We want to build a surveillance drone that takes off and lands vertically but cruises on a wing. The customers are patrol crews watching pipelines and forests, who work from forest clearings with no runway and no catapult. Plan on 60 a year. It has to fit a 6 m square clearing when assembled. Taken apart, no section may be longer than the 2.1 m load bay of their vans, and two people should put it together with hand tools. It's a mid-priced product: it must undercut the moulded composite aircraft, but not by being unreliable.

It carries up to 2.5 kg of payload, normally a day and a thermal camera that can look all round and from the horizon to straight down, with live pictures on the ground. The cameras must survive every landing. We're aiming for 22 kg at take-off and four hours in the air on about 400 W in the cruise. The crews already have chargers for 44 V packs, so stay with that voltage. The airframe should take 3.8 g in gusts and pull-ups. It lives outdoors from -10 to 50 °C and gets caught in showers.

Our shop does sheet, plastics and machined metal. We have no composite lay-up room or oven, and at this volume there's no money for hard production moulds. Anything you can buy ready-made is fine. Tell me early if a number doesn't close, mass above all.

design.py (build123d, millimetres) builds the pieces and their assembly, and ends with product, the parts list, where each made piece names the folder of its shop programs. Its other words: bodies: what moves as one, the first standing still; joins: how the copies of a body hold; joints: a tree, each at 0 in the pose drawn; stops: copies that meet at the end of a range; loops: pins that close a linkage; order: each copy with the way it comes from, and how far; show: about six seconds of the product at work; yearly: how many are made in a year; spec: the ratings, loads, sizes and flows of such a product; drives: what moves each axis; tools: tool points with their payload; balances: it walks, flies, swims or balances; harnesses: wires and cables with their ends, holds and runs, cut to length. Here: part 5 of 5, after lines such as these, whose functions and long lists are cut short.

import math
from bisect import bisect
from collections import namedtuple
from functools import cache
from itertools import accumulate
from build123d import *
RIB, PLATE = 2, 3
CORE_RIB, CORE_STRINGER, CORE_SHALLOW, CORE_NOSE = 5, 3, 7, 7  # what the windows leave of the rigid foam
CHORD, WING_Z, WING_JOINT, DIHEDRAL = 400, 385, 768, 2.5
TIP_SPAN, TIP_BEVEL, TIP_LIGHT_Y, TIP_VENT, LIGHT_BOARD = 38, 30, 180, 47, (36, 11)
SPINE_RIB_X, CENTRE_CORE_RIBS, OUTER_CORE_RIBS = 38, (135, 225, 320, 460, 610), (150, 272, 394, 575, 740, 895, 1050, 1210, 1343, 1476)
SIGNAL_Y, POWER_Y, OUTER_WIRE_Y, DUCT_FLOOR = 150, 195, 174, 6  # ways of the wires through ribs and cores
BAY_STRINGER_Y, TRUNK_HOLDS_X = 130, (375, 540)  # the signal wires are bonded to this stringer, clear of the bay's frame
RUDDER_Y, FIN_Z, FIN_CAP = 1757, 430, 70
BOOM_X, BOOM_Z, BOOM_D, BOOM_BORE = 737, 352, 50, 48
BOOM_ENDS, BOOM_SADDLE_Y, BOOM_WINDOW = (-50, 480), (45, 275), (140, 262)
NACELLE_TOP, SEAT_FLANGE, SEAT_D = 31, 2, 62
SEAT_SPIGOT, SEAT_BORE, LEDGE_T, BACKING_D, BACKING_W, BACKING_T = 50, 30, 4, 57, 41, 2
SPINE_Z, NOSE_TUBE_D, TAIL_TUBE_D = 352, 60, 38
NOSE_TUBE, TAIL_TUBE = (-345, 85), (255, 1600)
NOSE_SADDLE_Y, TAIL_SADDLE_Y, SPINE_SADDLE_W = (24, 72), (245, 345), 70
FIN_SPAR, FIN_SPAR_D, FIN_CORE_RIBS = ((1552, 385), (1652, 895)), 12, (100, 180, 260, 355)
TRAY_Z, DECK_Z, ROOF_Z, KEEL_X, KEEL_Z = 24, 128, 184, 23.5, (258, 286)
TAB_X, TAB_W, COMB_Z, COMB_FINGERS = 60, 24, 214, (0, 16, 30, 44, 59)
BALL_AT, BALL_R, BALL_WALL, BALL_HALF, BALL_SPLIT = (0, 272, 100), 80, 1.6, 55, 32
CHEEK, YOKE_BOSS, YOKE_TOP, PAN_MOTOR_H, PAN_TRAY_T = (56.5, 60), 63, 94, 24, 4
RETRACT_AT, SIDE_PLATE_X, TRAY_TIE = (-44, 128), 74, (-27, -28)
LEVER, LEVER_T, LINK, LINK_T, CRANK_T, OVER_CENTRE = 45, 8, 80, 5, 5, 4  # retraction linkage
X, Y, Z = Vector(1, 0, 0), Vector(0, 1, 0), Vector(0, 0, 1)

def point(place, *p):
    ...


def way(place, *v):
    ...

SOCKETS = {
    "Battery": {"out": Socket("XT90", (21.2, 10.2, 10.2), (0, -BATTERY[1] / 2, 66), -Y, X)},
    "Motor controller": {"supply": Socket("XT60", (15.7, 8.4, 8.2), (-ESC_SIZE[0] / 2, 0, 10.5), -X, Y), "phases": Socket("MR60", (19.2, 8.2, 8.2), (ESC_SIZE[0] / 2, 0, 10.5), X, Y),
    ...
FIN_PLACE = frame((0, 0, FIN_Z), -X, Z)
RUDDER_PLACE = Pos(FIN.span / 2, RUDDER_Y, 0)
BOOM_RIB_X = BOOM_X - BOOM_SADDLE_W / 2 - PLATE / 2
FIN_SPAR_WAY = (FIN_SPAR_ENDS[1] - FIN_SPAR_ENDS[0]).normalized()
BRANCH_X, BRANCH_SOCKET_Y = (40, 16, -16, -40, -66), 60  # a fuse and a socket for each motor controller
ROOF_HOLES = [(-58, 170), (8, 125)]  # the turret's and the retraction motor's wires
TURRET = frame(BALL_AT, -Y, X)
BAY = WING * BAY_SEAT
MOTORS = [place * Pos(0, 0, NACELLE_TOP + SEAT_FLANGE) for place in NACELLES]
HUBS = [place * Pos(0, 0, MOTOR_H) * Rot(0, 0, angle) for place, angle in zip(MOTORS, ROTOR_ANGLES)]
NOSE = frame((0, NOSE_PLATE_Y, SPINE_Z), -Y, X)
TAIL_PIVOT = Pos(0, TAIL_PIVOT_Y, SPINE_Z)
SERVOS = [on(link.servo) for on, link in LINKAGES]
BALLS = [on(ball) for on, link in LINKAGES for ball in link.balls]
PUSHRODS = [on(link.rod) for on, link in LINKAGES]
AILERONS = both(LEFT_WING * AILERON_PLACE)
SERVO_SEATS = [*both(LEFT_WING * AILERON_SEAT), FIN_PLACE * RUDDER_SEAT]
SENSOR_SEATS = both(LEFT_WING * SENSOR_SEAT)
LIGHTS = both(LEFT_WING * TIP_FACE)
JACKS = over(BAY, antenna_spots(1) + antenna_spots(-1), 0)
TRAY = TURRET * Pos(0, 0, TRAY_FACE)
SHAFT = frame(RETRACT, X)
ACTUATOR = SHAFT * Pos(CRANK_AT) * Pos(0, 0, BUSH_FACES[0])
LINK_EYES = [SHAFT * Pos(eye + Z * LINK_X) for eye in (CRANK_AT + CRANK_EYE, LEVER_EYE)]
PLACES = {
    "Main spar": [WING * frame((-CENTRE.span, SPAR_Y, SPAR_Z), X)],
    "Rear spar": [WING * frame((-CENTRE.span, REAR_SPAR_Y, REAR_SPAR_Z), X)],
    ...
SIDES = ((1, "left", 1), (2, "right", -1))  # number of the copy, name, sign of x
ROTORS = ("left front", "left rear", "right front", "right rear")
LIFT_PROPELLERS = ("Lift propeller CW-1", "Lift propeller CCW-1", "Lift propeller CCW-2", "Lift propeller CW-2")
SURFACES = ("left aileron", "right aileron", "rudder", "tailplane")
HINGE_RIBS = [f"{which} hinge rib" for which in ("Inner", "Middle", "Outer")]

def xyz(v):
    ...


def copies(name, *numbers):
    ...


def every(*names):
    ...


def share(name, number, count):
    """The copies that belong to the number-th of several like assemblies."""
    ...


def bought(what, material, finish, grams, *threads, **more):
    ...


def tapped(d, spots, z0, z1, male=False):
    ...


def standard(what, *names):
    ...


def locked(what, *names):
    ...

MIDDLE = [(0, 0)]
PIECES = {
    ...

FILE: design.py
    **locked("ISO7380 M4x12", "Nose screw", "Tray screw", "Tail screw"),
    **locked("ISO10642 M3x10", "Crank screw"),
    "Shoulder screw": bought("shoulder screw 6 x 6, M5, with locking nylon patch", "stainless steel", "blackened steel", 4.5, tapped(5, MIDDLE, -5, 0, male=True)),
    **standard("TAPPING 2.2x9.5", "Servo screw", "Tilt motor screw", "Cheek screw", "Trunnion screw"),
    **standard("TAPPING 2.9x6.5", "Bracket screw"),
    **standard("TAPPING 2.9x13", "Ball cover screw"),
    **locked("ISO4026 M4x6", "Set screw"),
    **locked("ISO4026 M3x4", "Pivot set screw"),
    **standard("ISO2338 3x6", "Arm key"),
    **standard("ISO2338 4x50", "Tail pivot pin"),
    **standard("ISO2338 4x20", "Lever pin"),
    "Insert": {"bought": "INSERT M3x4"},
    "Hatch insert": {"bought": "INSERT M3x4"},
}

BODIES = {
    "airframe": [],
    "cruise propeller": every("Cruise motor shaft", "Propeller driver", "Cruise propeller", "Spinner") + ["Set screw-1"],
    **{f"{name} rotor": [f"Lift motor bell-{n}", blades, f"Hub clamp plate-{n}", *share("Hub screw", n, 4)] for n, (name, blades) in enumerate(zip(ROTORS, LIFT_PROPELLERS), 1)},
    **{f"{name} aileron": [f"Aileron upper skin-{n}", f"{name.title()} aileron lower skin-1", f"Aileron horn-{n}", f"Aileron axle-{n}", *share("Aileron rib", n, 3)] for n, name, _ in SIDES},
    "rudder": every("Right rudder skin", "Left rudder skin", "Rudder horn", "Rudder axle", "Rudder rib"),
    "tailplane": every("Tailplane centre", "Tailplane rocker", "Tailplane skin A", "Tailplane skin B", "Tailplane spar", "Tailplane core A", "Tailplane core B", "Tailplane tip", "Rocker screw") + ["Insert-13"],
    "camera tray": every("Retract shaft", "Retract lever", "Lever pin", "Pan tray", "Tray screw", "Pan motor", "Slip ring", "Slip ring screw") + share("Turret screw", 1, 4) + ["Shoulder screw-2"],
    "retraction crank": every("Retract motor shaft", "Retract crank", "Crank screw") + ["Shoulder screw-1"],
    "retraction link": every("Retract link"),
    "camera yoke": every("Pan motor output", "Slip ring rotor", "Yoke", "Cheek cap", "Cheek screw", "Trunnion", "Trunnion screw", "Tilt bearing inner", "Tilt motor output", "Tilt hub screw") + share("Turret screw", 2, 4),
    "camera ball": every("Camera ball", "Ball cover", "Ball cover screw", "Camera plate", "Camera screw", "Daylight camera", "Thermal camera", "Daylight window", "Thermal window", "Tilt motor", "Tilt motor screw", "Tilt bearing outer"),
}
for n, name in enumerate(SURFACES, 1):
    BODIES[name] += [f"Rod end ball-{2 * n}", f"Link screw-{2 * n}"]
    BODIES[f"{name} servo arm"] = [f"Servo arm-{n}", f"Rod end ball-{2 * n - 1}", f"Link screw-{2 * n - 1}"]
    BODIES[f"{name} pushrod"] = [every("Aileron pushrod", "Rudder pushrod", "Tailplane pushrod")[n - 1], *share("Rod end", n, 2), *(["Pushrod sleeve-1"] if n == 4 else [])]


def hinge(name, on, moves, place, axis=Z, travel=None):
    return {"name": name, "type": "hinge", "on": on, "moves": moves, "at": xyz(place.position), "axis": [round(c, 7) for c in way(place, axis)], **({"range": list(travel)} if travel else {})}


def drive(joint, fixed, moving, rated, peak, speed, **more):
    return {"joint": joint, "by": [fixed, moving], "rated": rated, "peak": peak, "speed": speed, **more}


LOWERED = 180 + OVER_CENTRE
JOINTS = [
    hinge("cruise propeller", "airframe", "cruise propeller", NOSE),
    *(hinge(f"{name} rotor", "airframe", f"{name} rotor", place) for name, place in zip(ROTORS, HUBS)),
    hinge("camera retraction", "airframe", "retraction crank", ACTUATOR, Z, (0, LOWERED)),
    hinge("camera swing", "airframe", "camera tray", SHAFT, -Z, (-0.2, 89.8)),
    hinge("retraction link", "retraction crank", "retraction link", LINK_EYES[0]),
    hinge("camera pan", "camera tray", "camera yoke", TRAY),
    hinge("camera tilt", "camera yoke", "camera ball", TURRET, X, (-10, 100)),
]
DRIVES = [
    drive("cruise propeller", "Cruise motor-1", "Cruise motor shaft-1", 1.8, 2.5, 5500 * 6),
    *(drive(f"{name} rotor", f"Lift motor stator-{n}", f"Lift motor bell-{n}", 2, 3.5, 4000 * 6) for n, name in enumerate(ROTORS, 1)),
    drive("camera retraction", "Retract motor-1", "Retract motor shaft-1", 2, 5, 60),
    drive("camera pan", "Pan motor-1", "Pan motor output-1", 0.2, 0.3, 120),
    drive("camera tilt", "Tilt motor output-1", "Tilt motor-1", 0.12, 0.15, 120),
]
LOOPS = [{"between": ["retraction link", "camera tray"], "at": xyz(LINK_EYES[1].position), "axis": xyz(X)}]
TAIL_SERVO_SWING = (-30, 32.8)  # 15 degrees of the tailplane each way
for n, (name, place, throw) in enumerate(zip(SURFACES, (*AILERONS, FIN_PLACE * RUDDER_PLACE, TAIL_PIVOT), (20, 20, 25, 15)), 1):
    shaft = way(SERVOS[n - 1], Z)
    swing = TAIL_SERVO_SWING if name == "tailplane" else (-throw, throw)
    JOINTS += [hinge(f"{name} servo", "airframe", f"{name} servo arm", SERVOS[n - 1], Z, swing),
               hinge(name, "airframe", name, Pos(place.position), shaft, (-throw, throw)),
               hinge(f"{name} pushrod", f"{name} servo arm", f"{name} pushrod", BALLS[2 * n - 2])]  # both ends are ball links that work in one plane
    LOOPS.append({"between": [f"{name} pushrod", name], "at": xyz(BALLS[2 * n - 1].position), "axis": [round(c, 7) for c in shaft]})
    DRIVES.append(drive(f"{name} servo", f"Servo-{n}", f"Servo arm-{n}", 1, 2.4, 300 * -swing[0] // throw))  # 300 degrees a second at the surface


def joined(how, firsts, seconds):
    return [[a, b, how] for a in firsts for b in seconds]


def bonded(firsts, seconds):
    return joined("glue", *([group] if isinstance(group, str) else group for group in (firsts, seconds)))


def skinned(upper, lower, inside):
    """Two skins, bonded to each other and to what lies between them."""
    return bonded(upper, lower) + bonded([upper, lower], inside)


def cored(skins, cores, spars):
    """Two cores, bonded to each other, to the spars between them, and each to its skin."""
    return bonded(*cores) + bonded(cores, spars) + [join for one, core in zip(skins, cores) for join in bonded(one, core)]


CENTRE_RIBS = every("Spine rib", "Boom rib", "End rib")
BULKHEADS = every("Front bulkhead", "Middle bulkhead", "Rear bulkhead")
SPINE_SADDLES = every("Nose saddle", "Front hanger saddle", "Tail saddle", "Rear hanger saddle")
SIDE_PLATES = every("Drive side plate", "Bush side plate")
SEAM_LIPS = {"Nose ring-1": (1, 2), "Seam rail-1": (3, 5), "Seam rail-2": (4, 6), "Seam rail-3": (7, 9), "Seam rail-4": (8, 10), "Tail rail-1": (11, 12)}  # with their inserts
JOINS = [
    *skinned("Centre upper skin-1", "Centre lower skin-1", CENTRE_RIBS),
    *bonded(every("Main spar", "Rear spar"), CENTRE_RIBS),
    *bonded("Centre lower skin-1", every("Left bay frame", "Right bay frame", "Front pylon", "Rear pylon")),
    *bonded(every("Spine rib"), SPINE_SADDLES),
    *bonded("Left bay plate-1", "Satellite receiver-1"),  # double-sided tape, as for the compass
    *bonded("Nose tube-1", every("Nose saddle", "Front hanger saddle", "Nose sleeve")),
    *bonded("Front pylon-1", "Rear pylon-1"),
    *bonded("Probe mast-1", every("Probe tube", "Pitot line", "Airspeed sensor")),
    *bonded("Static ring-1", every("Probe tube", "Probe head tube")),
    *bonded("Probe tip-1", every("Probe head tube", "Pitot line")),
    *bonded("Compass cover-1", "Compass-1"),
    *bonded("Tail tube-1", every("Tail spigot", "Tail sleeve")),
    ["Rear hanger saddle-1", "Tail sleeve-1", "clamp"],
    *bonded("Fin root-1", every("Tail tube", "Pivot fitting")),
    *bonded("Fin spar-1", every("Fin root", "Fin cap")),
    *cored(every("Right fin skin", "Left fin skin"), every("Right fin core", "Left fin core"), every("Fin spar", "Fin web")),
    *skinned("Right fin skin-1", "Left fin skin-1", every("Fin root", "Fin web", "Fin cap")),
    *bonded("Right fin skin-1", "Servo frame-3"),
    *bonded("Tailplane spar-1", "Tailplane centre-1"),
    *bonded("Tailplane pushrod-1", "Pushrod sleeve-1"),
    *bonded("Belly shell-1", [*BULKHEADS, *every("Battery frame"), *SEAM_LIPS]),
    *bonded(every("Keel"), BULKHEADS),
    *bonded(every("Keel tie"), every("Middle bulkhead", "Keel")),
    *bonded(every("Battery tray", "Avionics deck"), BULKHEADS[:2] + every("Battery stop", "Battery frame")),
    *bonded("Camera bay roof-1", BULKHEADS[1:] + SIDE_PLATES),
    *bonded("Middle bulkhead-1", SIDE_PLATES + ["Cable comb-1"]),
    *bonded("Belly shell-1", every("Belly pad", "Rear pad", "Camera surround", "Tail skid")),
    *bonded("Camera ball-1", every("Daylight window", "Thermal window", "Tilt bearing outer")),
    *bonded("Upper shell-1", "Air scoop-1"),
    *bonded("Avionics deck-1", "Air duct-1"),
    *joined("tie", every("Battery strap"), every("Front bulkhead", "Battery")),  # hook and loop, opened by hand
    *(join for lip, inserts in SEAM_LIPS.items() for join in joined("press", copies("Insert", *inserts), [lip])),  # knurled inserts are melted in
    ["Insert-13", "Tailplane centre-1", "press"],
    *([insert, wall, "press"] for insert, wall in zip(every("Hatch insert"), ["Front pylon-1"] * 2 + ["Rear pylon-1"] * 2 + ["Fin root-1"] * 2)),
    *bonded("Flanged bush-1", "Drive side plate-1"),
    *bonded("Flanged bush-2", "Bearing plate-1"),
    *joined("press", ["Lever pin-1"], every("Retract lever", "Retract shaft")),
    ["Tilt bearing inner-1", "Trunnion-1", "press"],
]
for name in SURFACES[:3]:
    upper, lower, horn, axle, *ribs = BODIES[name][:7]
    JOINS += skinned(upper, lower, [horn, *ribs]) + bonded(axle, [horn, *ribs])
for n, name, _ in SIDES:
    own = lambda piece: f"{name.title()} {piece}-1"
    ribs = [f"{piece}-{n}" for piece in ("Joiner rib", *HINGE_RIBS)]
    inner, outer = share("Hinge bracket", n, 2)
    JOINS += [
        *cored(every("Centre upper skin", "Centre lower skin"), [own("centre upper core"), own("centre lower core")], [*every("Main spar", "Rear spar"), f"Spine rib-{n}", f"Boom rib-{n}"]),
        *skinned(own("upper skin"), own("lower skin"), [own("root rib"), *ribs, f"Aileron web-{n}", own("wing tip")]),
        *cored([own("upper skin"), own("lower skin")], [own("outer upper core"), own("outer lower core")], [f"{piece}-{n}" for piece in ("Wing joiner", "Outer spar", "Tip spar", "Aileron web")]),
        *bonded(f"Wing joiner-{n}", [own("root rib"), ribs[0]]),
        *bonded(f"Outer spar-{n}", [own("root rib"), *ribs[:3], *share("Spar bush", n, 2)]),
        *bonded(f"Tip spar-{n}", ribs[3:] + share("Spar bush", n, 2)),
        *([one, bearing, "glue"] for one, bearing in zip(ribs[1:], (inner, f"Hinge eye-{n}", outer))),
        *bonded(own("root rib"), share("Wing pin", n, 2)),
        *bonded(own("lower skin"), [f"Servo frame-{n}", f"Sensor frame-{n}", *share("Hinge bracket", n, 2)]),
        *bonded(own("wing tip"), [f"Light lens-{n}", every("Red light board", "Green light board")[n - 1]]),  # bedded in silicone, which is cut to renew them
        *bonded([f"Boom tube-{n}", f"Boom rib-{n}", f"End rib-{n}"], share("Boom saddle", n, 2)),
        *bonded([f"Boom tube-{n}", "Centre lower skin-1"], [own("front fairing"), own("rear fairing")]),
        *bonded(f"Leg-{n}", f"Rear nacelle-{n}"),
        *skinned(f"Tailplane skin A-{n}", f"Tailplane skin B-{n}", ["Tailplane centre-1", f"Tailplane tip-{n}"]),
        *cored(*([f"Tailplane {piece} {letter}-{n}" for letter in "AB"] for piece in ("skin", "core")), "Tailplane spar-1"),
    ]
    for arm, end in zip((2 * n - 1, 2 * n), ("Front", "Rear")):
        JOINS += [*bonded(f"{end} arm tube-{n}", [f"Arm spigot-{arm}", f"{end} nacelle-{n}"]), *bonded([f"Motor seat-{arm}", f"Backing plate-{arm}"], f"{end} nacelle-{n}"), *bonded(f"Arm key-{arm}", f"Arm spigot-{arm}"),
                  [f"Arm collar-{arm}", f"Boom tube-{n}", "clamp"], [f"Boom tube-{n}", f"Arm spigot-{arm}", "clamp"]]


# ---------------------------------------------------------------- order of assembly

def put(what, source=None, travel=30):
    step = {"put": [what] if isinstance(what, str) else list(what)}
    return step if source is None else {**step, "from": [round(c, 6) for c in Vector(source)], "travel": travel}


def place_of(copy):
    name, number = copy.rsplit("-", 1)
    return PLACES[name][int(number) - 1]


def drive_in(screws, travel=22):
    """Each screw or pin comes along its own axis; parallel ones share a step."""
    ways = {}
    for copy in screws:
        ways.setdefault(tuple(round(c, 5) + 0.0 for c in way(place_of(copy), Z)), []).append(copy)
    return [put(batch, source, travel) for source, batch in ways.items()]


def group(name, *group_steps):
    return {"group": name, "steps": list(group_steps)}


def flap_steps(name, place, along, *eyes):
    upper, lower, horn, axle, inner, middle, outer = BODIES[name][:7]
    return group(name, put(axle), put(middle, -along, 420), *(put(eye, along, 420) for eye in eyes), put(horn, -along, 170), put(inner, -along), put(outer, along), put(upper, way(place, Z)), put(lower, way(place, -Z), 40))


def servo_unit(n):
    return [f"Servo-{n}", f"Servo arm-{n}"]


def servo_cover_steps(n, cover, screws):
    inward, shaft = way(SERVO_SEATS[n - 1], Z), way(SERVOS[n - 1], Z)
    return [group(f"{SURFACES[n - 1]} servo", put(cover), {"put": servo_unit(n), "path": [xyz(shaft * 0.5), xyz(inward * 40)]}, *drive_in(share("Servo screw", n, 2), 8)),
            put(f"@{SURFACES[n - 1]} servo", -inward), *drive_in(screws)]


def pushrod_steps(n):
    name = f"{SURFACES[n - 1]} pushrod"
    pushrod, front, rear, *sleeve = BODIES[name]
    forward = way(PUSHRODS[n - 1], Z)
    return [group(name, put(pushrod), *(put(copy, forward, 170) for copy in sleeve), put([front, f"Rod end ball-{2 * n - 1}"], forward), put([rear, f"Rod end ball-{2 * n}"], -forward)),
            put(f"@{name}", way(SERVOS[n - 1], Z), 12), *drive_in(share("Link screw", n, 2), 12)]


def centre_wing_steps():
    out = [put("Main spar-1"), put("Spine rib-1", X, 760), put("Rear spar-1", X, 900), put(SPINE_SADDLES, -Z, 80), put("Spine rib-2", -X, 760),
           *drive_in(every("Spine screw"))]
    for n, name, side in SIDES:
        out += [put(f"Boom rib-{n}", X * side, 80), put(share("Boom saddle", n, 2), -Z, 80), *drive_in(share("Saddle screw", n, 2)), put(f"End rib-{n}", X * side)]
    return out + [put("Nose tube-1", -Y, 100), group("centre lower skin", put("Centre lower skin-1"), put(every("Left bay frame", "Right bay frame"), Z)),
                  put(every("Left centre lower core", "Right centre lower core"), -Z, 120), put("@centre lower skin", -Z, 120), put(every("Boom tube"), -Y, 500)]


def bay_steps(n, name, side):
    up = way(BAY, Z)
    jacks, antennas = (["Antenna jack-1"], ["Stub antenna-1"]) if side > 0 else (copies("Antenna jack", 2, 3), ["Stub antenna-2", "Whip antenna-1"])
    screws = copies("Plate screw")
    return [group(f"{name} bay plate", put(f"{name.title()} bay plate-1"), put([*share("Motor controller", n, 2), *(every("Command radio", "Satellite receiver") if side > 0 else every("Data radio")), *jacks], up),
                  *drive_in(share("Unit screw", n, 8)), put([jack.replace("Antenna jack", "Jack nut") for jack in jacks], -up), put(antennas, -up)),
            put(f"@{name} bay plate", -up), *drive_in(screws[:6] if side > 0 else screws[6:])]


def outer_wing_steps(n, name, side):
    own = lambda piece: f"{name.title()} {piece}-1"
    panel = place_of(own("upper skin"))
    out, up, along = way(panel, X * side), way(panel, Z), way(AILERONS[n - 1], X * side)
    ribs, (inner, outer), screws = [f"{piece}-{n}" for piece in ("Joiner rib", *HINGE_RIBS)], share("Hinge bracket", n, 2), share("Cover screw", n, 9)
    inward = way(SENSOR_SEATS[n - 1], Z)
    probe = [put(f"{piece}-1", -Y, travel) for piece, travel in (("Pitot line", 50), ("Probe tube", 400), ("Static ring", 100), ("Probe head tube", 80), ("Probe tip", 30))]
    sensor = [put("Probe mast-1"), put("Airspeed sensor-1", inward), *probe] if side > 0 else [put("Compass cover-1"), put("Compass-1", inward)]
    return group(
        f"{name} outer wing", put(f"Tip spar-{n}"), *(put(copy, -out, 100) for copy in share("Spar bush", n, 2)[::-1]), put(f"Outer spar-{n}", -out, 100),
        *(put(copy, -out, 800) for copy in ribs[2::-1]), put(ribs[3], out, 450), put(own("root rib"), -out),
        put([f"Wing joiner-{n}", *share("Wing pin", n, 2)], X * -side, 210), put(f"Aileron web-{n}", Y, 8),
        put(own("outer lower core"), -up, 50),  # its slots and grooves set the ribs and spars while the glue is wet
        group(f"{name} lower skin", put(own("lower skin")), put([f"Servo frame-{n}", f"Sensor frame-{n}"], up)), put(f"@{name} lower skin", -up, 50),
        put(own("wing tip"), up, 40),
        group(f"{name} hinged aileron", *flap_steps(f"{name} aileron", AILERONS[n - 1], along, f"Hinge eye-{n}")["steps"], put(inner, -along), put(outer, along)),
        put(f"@{name} hinged aileron", up, 40), *drive_in(share("Bracket screw", n, 4)),
        *servo_cover_steps(n, own("servo cover"), screws[:5]), *pushrod_steps(n),
        group(f"{name} sensor cover", *sensor), put(f"@{name} sensor cover", -inward), *drive_in(screws[5:]),
        *(put(copy, way(LIGHTS[n - 1], Z)) for copy in (every("Red light board", "Green light board")[n - 1], f"Light lens-{n}")),
        put(own("outer upper core"), up, 50), put(own("upper skin"), up, 50))


def arm_steps(n):
    end, side, out = ("Front", (n + 1) // 2, -Y) if n % 2 else ("Rear", n // 2, Y)
    name = f"{ROTORS[n - 1]} arm"
    return [put(f"Arm collar-{n}", out),
            group(name, put(f"{end} nacelle-{side}"), put(f"Motor seat-{n}", Z), {"put": [f"Backing plate-{n}"], "path": [[0, 0, LEDGE_T + BACKING_T / 2 - NACELLE_TOP], xyz(out * -260)]},
                  put(f"{end} arm tube-{side}", -out, 50), put(f"Arm spigot-{n}", -out, 50), put(f"Arm key-{n}", Z),
                  *([put(f"Leg-{side}", -Z)] if end == "Rear" else []), put([f"Lift motor stator-{n}", f"Lift motor bell-{n}"], Z), *drive_in(share("Mount screw", n, 4), 80)),
            put(f"@{name}", out, 90), *drive_in([f"Clamp screw-{n}"])]

TAIL_STEPS = group(
    "tail", put("Tail tube-1"), put("Tail sleeve-1", -Y, 140), put("Tail spigot-1", -Y, 50), put("Fin root-1", Y, 170), put("Pivot fitting-1", X, 45), *drive_in(every("Hatch insert")[4:]),
    put("Fin spar-1", FIN_SPAR_WAY, 70), put("Fin web-1", X),
    flap_steps("rudder", FIN_PLACE, Z), put("@rudder", Z), put("Fin cap-1", Z),
    put("Left fin core-1", X), put("Left fin skin-1", X), put("Right fin core-1", -X), group("right fin skin", put("Right fin skin-1"), put("Servo frame-3", X)), put("@right fin skin", -X, 40),
    *servo_cover_steps(3, "Rudder servo cover-1", copies("Cover screw")[18:]), *pushrod_steps(3),
    put(servo_unit(4), -X, 45), *drive_in(share("Servo screw", 4, 2)), *drive_in(every("Fin hatch")), *drive_in(every("Hatch screw")[4:]),
    group("tailplane", put("Tailplane centre-1"), put("Insert-13", -Z), put("Tailplane spar-1", X, 400),
          put(["Tailplane core B-1", "Tailplane core A-2"], -Z), put(["Tailplane core A-1", "Tailplane core B-2"], Z),
          put(["Tailplane skin B-1", "Tailplane skin A-2"], -Z), put(every("Tailplane tip"), Z), put(["Tailplane skin A-1", "Tailplane skin B-2"], Z),
          put("Tailplane rocker-1", -Z), *drive_in(every("Rocker screw"))),
    put("@tailplane", Y, 140), put("Tail pivot pin-1", X, 60), *drive_in(every("Pivot set screw")), *pushrod_steps(4))

TURRET_STEPS = group(
    "camera turret", put("Pan tray-1"), put("Retract shaft-1", -Y), *drive_in(every("Tray screw")), put(every("Pan motor", "Pan motor output"), Y), *drive_in(share("Turret screw", 1, 4)),
    put(every("Slip ring", "Slip ring rotor"), -Y), *drive_in(every("Slip ring screw")), put("Yoke-1", Y), *drive_in(share("Turret screw", 2, 4)),
    group("camera ball", put("Camera ball-1"), *drive_in(every("Daylight window", "Thermal window")), put(every("Tilt bearing inner", "Tilt bearing outer"), -X),
          put(every("Tilt motor", "Tilt motor output"), X), *drive_in(every("Tilt motor screw")),
          group("cameras", put("Camera plate-1"), put(every("Daylight camera", "Thermal camera"), -Z), *drive_in(every("Camera screw"))), put("@cameras", Z, 100)),
    put("@camera ball", Y, 150), *drive_in(every("Tilt hub screw")), put("Trunnion-1", -X), *drive_in(every("Trunnion screw")),
    put("Ball cover-1", Z, 40), *drive_in(every("Ball cover screw")), put("Cheek cap-1", X), put("Cheek cap-2", -X), *drive_in(every("Cheek screw")))

RETRACTION_STEPS = [
    group("drive plate", put("Drive side plate-1"), put("Flanged bush-1", -X)), put("@drive plate", -Z), put("Bush side plate-1", -Z),
    {"put": every("Retract motor", "Retract motor shaft"), "path": [[-15, 0, 0], [0, 0, -200]]}, *drive_in(every("Gearbox screw")), put("Retract crank-1", X, 12), *drive_in(every("Crank screw"), 12),
    TURRET_STEPS, {"put": ["@camera turret"], "path": [[-16, 0, 0], [0, 0, -200]]},
    group("bearing plate", put("Bearing plate-1"), put("Flanged bush-2", X)), put("@bearing plate", -X, 12), *drive_in(every("Bearing screw"), 8),
    put("Retract lever-1", X, 12), put("Lever pin-1", -Z), put("Retract link-1", X, 12), *drive_in(every("Shoulder screw"), 12)]

POD_STEPS = group(
    "pod", put("Middle bulkhead-1"), put("Cable comb-1", Y),
    group("battery tray", put("Battery tray-1"), put("Battery stop-1", Z), put("Battery frame-2", -Y, 200), put("Battery frame-1", -Y, 60)), put("@battery tray", -Y),
    group("avionics deck", put("Avionics deck-1"), put(every("Board spacer", "Damper", "Arming switch") + ["Motor controller-5"], Z), *drive_in(every("Deck screw")),
          put(every("Power board", "Autopilot board"), Z), *drive_in(every("Board screw"))), {"put": ["@avionics deck"], "path": [[0, -4, 0], [0, 0, 40], [0, -330, 0]]}, put("Front bulkhead-1", -Y),
    group("camera bay roof", put("Camera bay roof-1"), put("Video processor-1", Z), *drive_in(every("Roof screw"))), put("@camera bay roof", Y), put("Rear bulkhead-1", Y),
    put(every("Keel"), Z, 50), put(every("Keel tie"), X, 140), *RETRACTION_STEPS, {"put": ["Air duct-1"], "path": [[0, 0, -12], [-60, 0, 0]]},
    put("Belly shell-1", -Z, 110), put(SEAM_LIPS, Z, 300), *drive_in(copies("Insert")[:-1]), put("Upper shell-1", Z, 240), *drive_in(every("Shell screw")),
    put("Air scoop-1", -X), put("Camera surround-1", -Z), put(every("Belly pad", "Rear pad", "Tail skid"), -Z))

ORDER = [
    *centre_wing_steps(),
    *(step for side in SIDES for step in bay_steps(*side)),
    put(every("Left centre upper core", "Right centre upper core"), Z, 50), put("Centre upper skin-1", Z, 50),
    put(every("Front pylon", "Left front fairing", "Right front fairing"), -Y, 620), put("Nose sleeve-1", -Y, 40),
    put(every("Rear pylon", "Left rear fairing", "Right rear fairing"), Y, 400), *drive_in(every("Hatch insert")[:4]),
    group("cruise drive", put("Motor housing-1"), put(every("Cruise motor", "Cruise motor shaft"), Y, 140), put("Nose plate-1", -Y, 80), *drive_in(every("Nose screw")),
          put("Propeller driver-1", -Y, 70), *drive_in(["Set screw-1"])),
    put("@cruise drive", -Y, 100), *drive_in(every("Housing screw")),
    TAIL_STEPS, put("@tail", Y, 260), *drive_in(every("Tail screw", "Pinch screw"), 60),
    POD_STEPS, put("@pod", -Z, 60), *drive_in(every("Pod screw"), 40), *drive_in(every("Pylon hatch")), *drive_in(every("Hatch screw")[:4]),
    *(step for n in range(1, 5) for step in arm_steps(n)),
    *(step for side in SIDES for step in (outer_wing_steps(*side), put(f"@{side[1]} outer wing", X * side[2], 220))),
    *drive_in(every("Wing latch")),  # in the field they stay in, and their knobs are pulled
    put(every("Battery"), -Y, 280), {"put": every("Battery strap"), "in_place": "threaded"}, put("Nose cone-1", -Y, 60), *drive_in(every("Cone screw")),
    put("Cruise propeller-1", -Y, 40), put("Spinner-1", -Y), put(LIFT_PROPELLERS, Z), put(every("Hub clamp plate"), Z), *drive_in(every("Hub screw")),
]


# ---------------------------------------------------------------- wiring
# 44 V, 1940 Wh: two fused batteries > shunts on the power board. 70 A in the hover, 128 A for seconds.
#   > key switch (off, precharge, armed), which cuts the motors alone > a 40 A fuse each > four lift controllers (17 A, 32 A for seconds) and the cruise controller (8 A, 25 A at top speed).
#   > six 5 A converters, each behind its own fuse, live once the batteries are plugged in:
# 8 V, four times: one servo each (1.8 A at its rated torque, 4.2 A stalled).
# 12 V, avionics, 1.6 A: the autopilot, which falls back on the rudder's 8 V; through resettable fuses, the two radios and the navigation lights.
# 12 V, payload, 4.5 A at most: through fuses, the turret (video processor, cameras, pan and tilt motors) and the retraction actuator.
# 5 V, 0.2 A: autopilot > satellite receiver, airspeed sensor, compass.
# The autopilot pulses controllers and servos, reads voltage and current, steers turret and retraction on CAN 2, and has a serial line to each radio.
# CAN 1 is one line: airspeed sensor, satellite receiver, autopilot, compass, with a terminator at each end. The sensors' sockets have the Pixhawk DS-009 pin order.

RAILS = ["+12V", "+12V_PAY", "+8V_3", "VSENSE", "GND", "GND", "GND", "ISENSE"]
SENSOR_BUS = ["+5V_CAN", "CAN1_H", "CAN1_L", "GND"]
PAYLOAD_BUS, RETRACT_BUS = ([rail, "CAN2_H", "CAN2_L", "GND"] for rail in ("+12V_CAM", "+12V_ACT"))
LIGHT_LINES, NETWORK = ["+12V_NAV", "LIGHTS"], ["ETH_TX+", "ETH_TX-", "ETH_RX+", "ETH_RX-", "SCREEN"]
SUPPLY, PHASES = ["GND", "VBAT"], ["U", "V", "W"]  # pin 1 of every XT plug is minus
FINE, SIGNAL, PAYLOAD_WIRE, SERVO_WIRE, RAIL_WIRE = ("AWG28 PTFE", 0.9), ("AWG26 PTFE", 0.8), ("AWG24 PTFE", 1.4), ("AWG20 PTFE", 1.8), ("AWG20 PTFE", 3)  # size, steady amps
PHASE_WIRE, SUPPLY_WIRE, BATTERY_WIRE = ("AWG12 PTFE", 25), ("AWG12 PTFE", 17), ("6 mm2 silicone", 35)
PLUGS_Z, CRUISE_PLUG_Y, LIFT_PLUG_Y, TAIL_PLUG_Y = 318, 114, (178, 200), 220  # the plugs between pod and wing lie in the pylon
WING_WIRED, POD_WIRED = "Boom tube-2", "@camera turret"  # plates and covers go on after their leads, which are long enough to unplug them
HARNESSES = []


def throttle(n):
    return [f"ESC{n}", "GND"]


def branch_lines(n):
    return ["GND", f"ARMED{n}"]


def servo_lines(n):
    return [f"SERVO{n}", f"+8V_{n}", "GND"]


def wing_lines(n):
    """The last two come from the power board, the others from the autopilot."""
    return [*throttle(2 * n - 1), *throttle(2 * n), f"+12V_RADIO{n}", "GND", f"TX{n}", f"RX{n}", *SENSOR_BUS, *LIGHT_LINES, *servo_lines(n)]


def cable(kind, d, nets, start, finish, first=1, other_first=1):
    colours = ("white", "blue", "orange", "green", "black")
    return {"kind": kind, "d": d, "from": start, "to": finish, "cores": [[net, str(first + k), str(other_first + k), colours[k], 0.05] for k, net in enumerate(nets)]}


def wires(nets, wire, start, finish, first=1, other_first=1):
    """Pin to pin; CAN goes as a twisted pair, and video as a coaxial line with its screen."""
    size, amps = wire
    colour = lambda net: "black" if net == "GND" else "red" if net.startswith(("+", "ARMED", "VBAT", "BUS")) else {"U": "yellow", "V": "blue"}.get(net, "white")
    load = lambda net: 0.05 if net.startswith(("ESC", "SERVO", "TX", "RX", "VSENSE", "ISENSE", "PRECHARGE")) else 0.1 if net in (SENSOR_BUS[0], *LIGHT_LINES) else amps
    out = []
    for k, net in enumerate(nets):
        pins = (start, finish, first + k, other_first + k)
        if net.endswith("_H"):
            out.append(cable("2x0.08 twisted pair, flex", 1.5, nets[k:k + 2], *pins))
        elif net.startswith("VIDEO"):
            out.append(cable("75 ohm micro coax", 0.6, nets[k:k + 2], *pins))
        elif not net.endswith(("_L", "SCREEN")):
            out.append([net, f"{start}.{first + k}", f"{finish}.{other_first + k}", f"{size} {colour(net)}", load(net)])
    return out


def wire_end(copy, by, at, out, row=X, **more):
    """An end on a copy, given in the piece's coordinates."""
    place = place_of(copy)
    return {"on": copy, "by": by, "at": xyz(point(place, at)), "out": xyz(way(place, out)), "row": xyz(way(place, row)), **more}


def plug(copy, key, **more):
    socket = SOCKETS[copy.rsplit("-", 1)[0]][key]
    return wire_end(copy, socket.plug, *socket[2:], **more)


def slip_ring_leads(copy, z, out):
    return wire_end(copy, "lead", (0, 0, z), out, pins={str(k + 1): xyz(point(place_of(copy), k % 4 - 1.5, k // 4 - 1, z)) for k in range(12)})


def header(board, number, **more):
    return {"board": f"{board} board-1", "ref": f"J{number}", **more}


def pair(by, at, out, row, names, after, **more):
    """The two halves of an inline plug; the first one's wires leave along out."""
    return [{"by": by, "at": xyz(at), "out": xyz(out * sign), "row": xyz(row), "mates": other, "after": after, **more} for sign, other in zip((1, -1), names[::-1])]


def tied(copy, at, along):
    return {"tie": copy, "at": xyz(at), "along": xyz(along)}


def stuck(copy, at, along=X, by="glue"):
    return {"by": by, "on": copy, "at": xyz(at), "along": xyz(along)}


def branch(at, along=X):
    return {"at": xyz(at), "along": xyz(along)}


def on_comb(finger, lift):
    x = math.copysign(COMB_FINGERS[abs(finger)], finger)
    return {"comb": tied("Cable comb-1", point(place_of("Cable comb-1"), x, 10, RIB + lift), Y)}


def harness(name, after, ends, holds, runs, conductors, cover="twisted"):
    runs = [[xyz(stop) if isinstance(stop, (tuple, Vector)) else stop for stop in run] for run in runs]
    HARNESSES.append({"name": name, "after": after, "ends": ends, "holds": holds, "runs": [{"via": run, "cover": cover} if cover else run for run in runs],
                      "wires": [one for one in conductors if isinstance(one, list)], "cables": [one for one in conductors if isinstance(one, dict)]})


def wire_side(n, name, s):
    side, lines = name.title(), wing_lines(n)
    spine, boom = f"Spine rib-{n}", f"Boom rib-{n}"
    in_duct = lambda k, y, lift: stuck(f"{side} centre lower core-1", (s * CENTRE_CORE_RIBS[k], y, WING_Z - DUCT_FLOOR + lift))
    harness(f"{side} battery lead", POD_WIRED, {"board": header("Power", n), "pack": plug(f"Battery-{n}", "out", after="Battery strap-1")}, {},
            [["board", 155, (s * 39, -275, 150), (s * 39, -304, 124), (s * 39, -288, 96), "pack"]], wires(SUPPLY, BATTERY_WIRE, "board", "pack"), None)

    feed, supply, feed_runs, supply_runs, feed_wires, supply_wires = {}, {}, [], [], [], []
    for k, end, y, lengths in zip((2 * n - 1, 2 * n), ("front", "rear"), LIFT_PLUG_Y, ((215, 165, 75), (215, 185, 75))):
        board, wing, pod = f"{end} fuse", f"{end} wing", f"{end} pod"
        supply[pod], feed[wing] = pair("XT60", (s * 11, y, PLUGS_Z), Z, Y, (f"{side} lift supply.{pod}", f"{side} lift feed.{wing}"), "@pod", keyed="length")
        feed[board], supply[end] = header("Power", 3 + k, keyed="length"), plug(f"Motor controller-{k}", "supply", keyed="length")
        feed_runs += [[board, lengths[0], (BRANCH_X[k - 1], -58, 205), (s * 42, 10, 222), "comb"], ["comb", lengths[1], (s * 40, y - 32, 225), (s * 13, y, 252), wing]]
        supply_runs.append([pod, lengths[2], (s * 14, y, 366), "spine"])
        feed_wires += wires(branch_lines(k), SUPPLY_WIRE, board, wing)
        supply_wires += wires(branch_lines(k), SUPPLY_WIRE, pod, end)
    harness(f"{side} lift feed", POD_WIRED, feed, on_comb(s * 3, 3.7), feed_runs, feed_wires)
    harness(f"{side} lift supply", WING_WIRED, supply, {"spine": stuck(spine, (s * SPINE_RIB_X, POWER_Y, 381)), "first": in_duct(0, POWER_Y, 3.7), "duct": in_duct(1, POWER_Y, 3.7), "fork": branch((s * 350, 212, 398))},
            [*supply_runs, ["spine", 102, "first", 94, "duct", 135, "fork", 100, (s * 405, 196, 392), "front"], ["fork", 105, (s * 405, 243, 395), "rear"]], supply_wires)

    up, down = pair(f"Micro-Fit 2x{8 + n}", (s * 11, SIGNAL_Y, PLUGS_Z), Z, Y, (f"{side} signal trunk.pod", f"{side} signal feed.wing"), "@pod")
    harness(f"{side} signal feed", POD_WIRED, {"board": header("Autopilot", 1 + n), "power": header("Power", 10 + n, keyed="length"), "wing": down}, on_comb(s, 2.8),
            [["board", 105, (s * 22, 52, 200), "comb", 130, (s * 13, 140, 240), "wing"], ["power", 255, (s * 54, -100, 185), (s * 54, -50, 190), (s * 22, 30, 212), "comb"]],
            wires(lines[:15], SIGNAL, "board", "wing") + wires(lines[15:], SERVO_WIRE, "power", "wing", 1, 16))

    root, panel = pair("Micro-Fit 2x5", (s * 790, 200, 392), X * -s, Y, (f"{side} signal trunk.wing", f"{side} outer wing.root"), f"@{name} outer wing")
    ends = {"pod": up, "wing": root, "radio": plug(every("Command radio", "Data radio")[n - 1], "data"),
            "front": plug(f"Motor controller-{2 * n - 1}", "signal", keyed="length"), "rear": plug(f"Motor controller-{2 * n}", "signal", keyed="length")}
    holds = {"spine": stuck(spine, (s * SPINE_RIB_X, SIGNAL_Y, 380)), "first": in_duct(0, SIGNAL_Y, 2.8), "inner": in_duct(1, SIGNAL_Y, 2.8), "bay": branch((s * 300, SIGNAL_Y, 388)), "fork": branch((s * 445, SIGNAL_Y, 392)),
             **{key: stuck(f"{side} centre lower core-1", (s * x, BAY_STRINGER_Y + CORE_STRINGER / 2 + 2.3, WING_Z - 3)) for key, x in zip(("inner stringer", "outer stringer"), TRUNK_HOLDS_X)},
             "outer": in_duct(-1, SIGNAL_Y, 2.2), "boom": stuck(boom, (s * BOOM_RIB_X, 162.8, 388))}
    runs = [["pod", 75, (s * 14, SIGNAL_Y, 368), "spine", 101, "first", 93, "inner", 80, "bay", 78, "inner stringer", 73, "fork", 98, "outer stringer", 73, "outer", 102, "boom", 100, (s * 745, 188, 402), "wing"],
            ["bay", 75 if s > 0 else 120, Vector(ends["radio"]["at"]) + Z * 16, "radio"],
            ["fork", 80, (s * 468, 178, 403), "front"], ["fork", 125, (s * 461, 180, 403), (s * 466, 232, 403), "rear"]]
    conductors = [wire for a, b, to in ((0, 2, "front"), (2, 4, "rear"), (4, 8, "radio"), (8, 12, "in" if s > 0 else "wing")) for wire in wires(lines[a:b], SIGNAL, "pod", to, a + 1)]
    conductors += wires(lines[12:15], SIGNAL, "pod", "wing", 13, 5) + wires(lines[15:], SERVO_WIRE, "pod", "wing", 16, 8)
    if s > 0:
        ends.update({key: plug("Satellite receiver-1", key, keyed="length") for key in ("in", "out")})
        runs += [["bay", 125, (310, 160, 394), (286, 190, 390), (279, 230, 383), "in"], ["bay", 160, (312, 162, 398), (278, 190, 392), (270, 244, 383), "out"]]
        conductors += wires(SENSOR_BUS, SIGNAL, "out", "wing")
    harness(f"{side} signal trunk", WING_WIRED, ends, holds, runs, conductors)

    place = place_of(f"{side} upper skin-1")
    at, span = lambda x, y, z: point(place, s * x, y, z), way(place, X)
    near, far = OUTER_CORE_RIBS[:2], OUTER_CORE_RIBS[4:]  # inboard and outboard of the covers
    holds = {f"rib {x}": stuck(f"{side} outer lower core-1", at(x, OUTER_WIRE_Y, 2.2 if x in near else 1), span) for x in near + far}
    along_ribs = lambda ribs: [f"rib {ribs[0]}", *(stop for a, b in zip(ribs, ribs[1:]) for stop in (b - a + 2, f"rib {b}"))]
    harness(f"{side} outer wing", f"@{name} hinged aileron",
            {"root": panel, "servo": plug(f"Servo-{n}", "signal"), "sensor": plug(every("Airspeed sensor", "Compass")[n - 1], "bus"), "light": header(("Red light", "Green light")[n - 1], 1, out=xyz(way(LIGHTS[n - 1], -Z)))},
            {**holds, "first": branch(at(420, OUTER_WIRE_Y - 2, 4), span), "second": branch(at(620, OUTER_WIRE_Y, 5), span)},
            [["root", 130, *along_ribs(near), 151, "first", 210, at(470, OUTER_WIRE_Y, 8), "second", 125, at(653, OUTER_WIRE_Y, 9), *along_ribs(far), 212, at(1630, TIP_LIGHT_Y, 7), "light"],
             ["first", 60, "servo"], ["second", 48, "sensor"]],
            wires(SENSOR_BUS, SIGNAL, "root", "sensor") + wires(LIGHT_LINES, SIGNAL, "root", "light", 5) + wires(lines[14:15], SIGNAL, "root", "servo", 7) + wires(lines[15:], SERVO_WIRE, "root", "servo", 8, 2))

    for arm, out, y, y_rib in ((2 * n - 1, -1, BOOM_ENDS[0] + 20, 195), (2 * n, 1, BOOM_ENDS[1] - 20, 215)):
        rotor, x = ROTORS[arm - 1].capitalize(), s * BOOM_X
        inside, outside = pair("MR60", (x, y, BOOM_Z), Y * -out, X, (f"{rotor} phases.arm", f"{rotor} motor lead.boom"), f"@{ROTORS[arm - 1]} arm")
        harness(f"{rotor} phases", WING_WIRED, {"controller": plug(f"Motor controller-{arm}", "phases", keyed="length"), "arm": inside},
                {"duct": in_duct(-1, 220 + 25 * out, 3.2), "boom": stuck(boom, (s * BOOM_RIB_X, y_rib, 382.3))},
                [["controller", 56, (s * 583, 220 + 25 * out, 392), "duct", 105, "boom", 300 + 10 * out, (x - s * 3, y_rib + 15 * out, 370), (x, y_rib + 60 * out, BOOM_Z), "arm"]], wires(PHASES, PHASE_WIRE, "controller", "arm"))
        harness(f"{rotor} motor lead", f"Lift motor stator-{arm}", {"motor": wire_end(f"Lift motor stator-{arm}", "lead", (0, -11 * out, 0), -Z, pitch=3), "boom": outside}, {},
                [["motor", 490 - 40 * out, point(MOTORS[arm - 1], 0, -35 * out, -30), "boom"]], wires(PHASES, PHASE_WIRE, "motor", "boom"))


def wire_middle():
    harness("Key switch lead", POD_WIRED, {"board": header("Power", 3), "resistor": header("Power", 9), "switch": wire_end("Arming switch-1", "ferrule", (-10, 0, 18), Z, Y, pitch=10)}, {},
            [["board", 165, (70, -102, 195), (82, -70, 210), (94, -40, 200), "switch"], ["resistor", 120, (76, -58, 188), (92, -24, 194), "switch"]],
            wires(["BUS", "BUS", "ARMED", "ARMED"], BATTERY_WIRE, "board", "switch") + wires(["PRECHARGE"], RAIL_WIRE, "resistor", "switch", 1, 5), None)
    harness("Rail link", POD_WIRED, {"power": header("Power", 10), "pilot": header("Autopilot", 1)}, {}, [["power", 135, (5, -102, 182), (0, -68, 186), (6, -36, 180), "pilot"]], wires(RAILS, RAIL_WIRE, "power", "pilot"))
    harness("Cruise supply", POD_WIRED, {"board": header("Power", 8, keyed="length"), "controller": plug("Motor controller-5", "supply")}, {},
            [["board", 175, (-74, -88, 198), (-98, -136, 176), (-106, -128, 144), "controller"]], wires(branch_lines(5), PHASE_WIRE, "board", "controller"))
    harness("Cruise throttle", POD_WIRED, {"board": header("Autopilot", 5), "controller": plug("Motor controller-5", "signal")}, {},
            [["board", 105, (-78, -40, 170), "controller"]], wires(throttle(5), SIGNAL, "board", "controller"))
    up, down = pair("MR60", (0, CRUISE_PLUG_Y, PLUGS_Z), Z, X, ("Cruise motor lead.pod", "Cruise phases.motor"), "@pod")
    harness("Cruise phases", POD_WIRED, {"controller": plug("Motor controller-5", "phases"), "motor": down}, on_comb(-4, 3.4),
            [["controller", 130, (-88, 50, 180), (-62, 74, 218), "comb", 160, (-45, 125, 236), (-5, CRUISE_PLUG_Y, 255), "motor"]], wires(PHASES, PHASE_WIRE, "controller", "motor"))
    harness("Cruise motor lead", "@cruise drive", {"motor": wire_end("Cruise motor-1", "lead", (0, 0, -135), -Z, pitch=3), "pod": up}, {},
            [["motor", 510, (0, NOSE_TUBE[1], SPINE_Z), "pod"]], wires(PHASES, PHASE_WIRE, "motor", "pod"))
    up, down = pair("Micro-Fit 2x3", (0, TAIL_PLUG_Y, PLUGS_Z), Z, X, ("Tail loom.pod", "Tail feed.tail"), "@pod")
    rudder, tailplane = servo_lines(3), servo_lines(4)
    harness("Tail feed", POD_WIRED, {"board": header("Autopilot", 4), "power": header("Power", 13), "tail": down}, on_comb(0, 2),
            [["board", 105, (0, 48, 205), "comb", 245, (0, 200, 212), "tail"], ["power", 245, (-30, -100, 185), (-28, -50, 190), (-4, 30, 214), "comb"]],
            wires([rudder[0], tailplane[0]], SIGNAL, "board", "tail") + wires(rudder[1:] + tailplane[1:], SERVO_WIRE, "power", "tail", 1, 3))
    harness("Tail loom", "Left fin skin-1", {"pod": up, "rudder": plug("Servo-3", "signal"), "tailplane": plug("Servo-4", "signal", after="Servo screw-8")},
            {"front": stuck("Tail spigot-1", (0, TAIL_SADDLE_Y[0], 340), Y), "fork": branch((0, 1585, 350), Y), "fin": stuck("Left fin core-1", (2.5, 1616, FIN_Z + FIN_CORE_RIBS[0]), Z)},
            [["pod", 40, (0, 227, 342), "front", 1360, "fork", 95, (8, 1608, 352), "tailplane"], ["fork", 200, (0, 1611, 375), (0, 1612, FIN_Z), "fin", 88, (0, 1619, 585), "rudder"]],
            [wire for k, (end, lines) in enumerate((("rudder", rudder), ("tailplane", tailplane))) for wire in wires(lines[:1], SIGNAL, "pod", end, 1 + k) + wires(lines[1:], SERVO_WIRE, "pod", end, 3 + 2 * k, 2)])
    up, down = pair("JST SM 5", (-15, TAIL_PLUG_Y, PLUGS_Z), Z, X, ("Network trunk.pod", "Network feed.wing"), "@pod")
    network = lambda *ends: [cable("2x2x0.08 screened twisted pair cable", 3, NETWORK, *ends)]
    harness("Network feed", POD_WIRED, {"video": plug("Video processor-1", "network"), "wing": down}, {}, [["video", 175, (-12, 240, 204), (-14, 222, 250), "wing"]], network("video", "wing"), None)
    harness("Network trunk", WING_WIRED, {"pod": up, "radio": plug("Data radio-1", "network")},
            {key: stuck("Right centre lower core-1", (-x, TAIL_PLUG_Y, WING_Z - DUCT_FLOOR + 1.6)) for key, x in zip(("inner", "outer"), CENTRE_CORE_RIBS)},
            [["pod", 165, (-22, TAIL_PLUG_Y, 370), (-45, TAIL_PLUG_Y, 384), "inner", 92, "outer", 140, "radio"]], network("pod", "radio"), None)
    for n, (radio, key, s, length) in enumerate((("Command radio-1", "aerial 1", 1, 155), ("Data radio-1", "aerial 1", -1, 160), ("Data radio-1", "aerial 2", -1, 125)), 1):
        harness(f"Aerial lead {n}", f"Antenna jack-{n}", {"radio": plug(radio, key, exit=[s, 0, 0]), "jack": wire_end(f"Antenna jack-{n}", "lead", (0, 0, 6), Z)}, {},
                [["radio", length, point(JACKS[n - 1], -s * 16, 0, 21), "jack"]], [{"kind": "coax", "d": 1.13, "from": "radio", "to": "jack"}], None)


def wire_turret():
    daylight, thermal = ([*PAYLOAD_BUS, f"VIDEO{n}", "SCREEN"] for n in (1, 2))
    at, along = lambda *p: point(TURRET, *p), lambda v: way(TURRET, v)
    roof = lambda x, y, lift: stuck("Camera bay roof-1", (x, y, ROOF_Z + RIB + lift), Y, "tape")
    harness("Payload lead", POD_WIRED, {"board": header("Autopilot", 6), "video": plug("Video processor-1", "supply")}, {**on_comb(-2, 1.4), "roof": roof(-26, 200, 1.4)},
            [["board", 110, (-40, 42, 205), "comb", 120, "roof", 102, "video"]], wires(PAYLOAD_BUS, PAYLOAD_WIRE, "board", "video"))
    harness("Retraction lead", POD_WIRED, {"board": header("Autopilot", 7), "motor": plug("Retract motor-1", "bus")}, on_comb(2, 1.4),
            [["board", 125, (44, 42, 205), "comb", 95, (18, 122, 208), (*ROOF_HOLES[1], ROOF_Z), "motor"]], wires(RETRACT_BUS, PAYLOAD_WIRE, "board", "motor"))
    harness("Turret feed", POD_WIRED,
            {"video": plug("Video processor-1", "turret"), "bus": plug("Video processor-1", "pan", keyed="blue housing"), "ring": slip_ring_leads("Slip ring-1", 5, Z), "pan": plug("Pan motor-1", "bus")},
            {"roof": roof(8, 250, 2.1), "plate": tied("Bush side plate-1", (-70.4, 160, 121), Z), "tray": tied("Pan tray-1", point(TRAY, *TRAY_TIE, PAN_TRAY_T + 2), X)},
            [["video", 50, "roof", 185, (-20, 205, 198), (*ROOF_HOLES[0], ROOF_Z), "plate", 92, (-68, 150, 82), (-48, 145, 71), "tray", 70, (5, 138, 80), (1, 132, 96), "ring"], ["bus", 55, "roof"], ["tray", 100, (32, 145, 78), (46, 156, 94), "pan"]],
            wires(daylight + thermal, FINE, "video", "ring") + wires(PAYLOAD_BUS, FINE, "bus", "pan"))
    harness("Camera loom", "Yoke-1",
            {"ring": slip_ring_leads("Slip ring rotor-1", -19, -Z), **{key: plug(f"{key.title()} camera-1", "turret", after="Trunnion-1", fitted_in_place=True, keyed="length") for key in ("daylight", "thermal")}},
            {"top": stuck("Yoke-1", at(-20, 0, 87.8)), "channel": tied("Yoke-1", at(-61.4, 0, 50), along(Z)), "plate": {**tied("Camera plate-1", at(-2, BALL_SPLIT + 4.2, -7), X), "after": "Trunnion-1"}},
            [["ring", 31, at(-6, 0, 89), "top", 70, "channel", 154, at(-66, 0, 26), at(-74, 0, 8), at(-65, 0, 0), at(-45, 0, 0), at(-28, 14, -6), at(-16, 31, -2), "plate", 52, at(9, 44, -3), at(3, 50, 6), "daylight"],
             ["plate", 55, at(9, 44, -12), at(3, 50, -22), "thermal"]],
            wires(daylight, FINE, "ring", "daylight") + wires(thermal, FINE, "ring", "thermal", 7), "braid")
    harness("Tilt motor lead", "@cameras", {"motor": wire_end("Tilt motor-1", "lead", (0, -7, 32), -Z, pitch=1), "camera": plug("Daylight camera-1", "tilt")}, {},
            [["motor", 108, at(17, 10, -6), at(16, 40, -2), at(6, 52, 16), "camera"]], wires(PAYLOAD_BUS, FINE, "motor", "camera"), "braid")


for side in SIDES:
    wire_side(*side)
wire_middle()
wire_turret()


def lift(turns):
    return {f"{name} rotor": hand * 360 * turns for name, hand in zip(ROTORS, (-1, 1, 1, -1))}


def steer(amount):
    return {f"{name} servo": amount * throw for name, throw in zip(SURFACES, (20, 20, 25, 30))}


product = {
    "name": "VTOL fixed-wing surveillance drone",
    "yearly": 60,
    "pieces": PIECES,
    "bodies": BODIES,
    "joins": JOINS,
    "joints": JOINTS,
    "stops": [{"joint": "camera retraction", "at": 0, "between": ["Retract crank-1", "Middle bulkhead-1"]}],
    "loops": LOOPS,
    "drives": DRIVES,
    "tools": [{"on": "Camera bay roof-1", "at": list(BALL_AT), "payload_kg": 2.5}],
    "harnesses": HARNESSES,
    "order": ORDER,
    "balances": True,  # it flies; the centre of mass lies near the rotors' centre, at 44% of the mean chord and about 30 ahead of the neutral point
    "show": [
        {"move": lift(3), "seconds": 1.5, "steady": True},  # climb on the rotors
        {"move": {**lift(5), "cruise propeller": 720, "camera retraction": LOWERED}, "seconds": 1.5, "steady": True},  # transition
        {"move": {"cruise propeller": 1440, **steer(1), "camera pan": 120, "camera tilt": 30}, "seconds": 1, "steady": True},  # circle and search
        {"move": {"cruise propeller": 2160, **steer(-1), "camera pan": 240, "camera tilt": 90}, "seconds": 1, "steady": True},
        {"move": {"cruise propeller": 2880, **steer(0), "camera pan": 360, "camera tilt": 0}, "seconds": 1, "steady": True},
        {"move": {**lift(8), "camera retraction": 0, "camera pan": 540}, "seconds": 1.5, "steady": True},  # stow the camera with its windows up, and land
    ],
    "spec": {
        "size": [4880, None, None],  # 2600 from spinner to tail; the front rotors reach further
        "grams": 22000, "volts": 44, "watts": 400, "run_hours": 4, "use": "outdoor", "celsius": [-10, 50],  # watts in the cruise, estimated: with two hovers 13% of the charge is left
        "loads": [*({"on": copy, "newtons": 100, "way": [0, 0, 1]} for copy in copies("Motor seat")),  # full thrust
                  *({"on": copy, "newtons": 255, "way": [0, 0, 1]} for copy in copies("Outer spar")),  # an outer wing's lift at 3.8 g
                  {"on": "Tailplane spar-1", "newtons": 75, "way": [0, 0, -1]}],  # full throw at top speed
    },
}
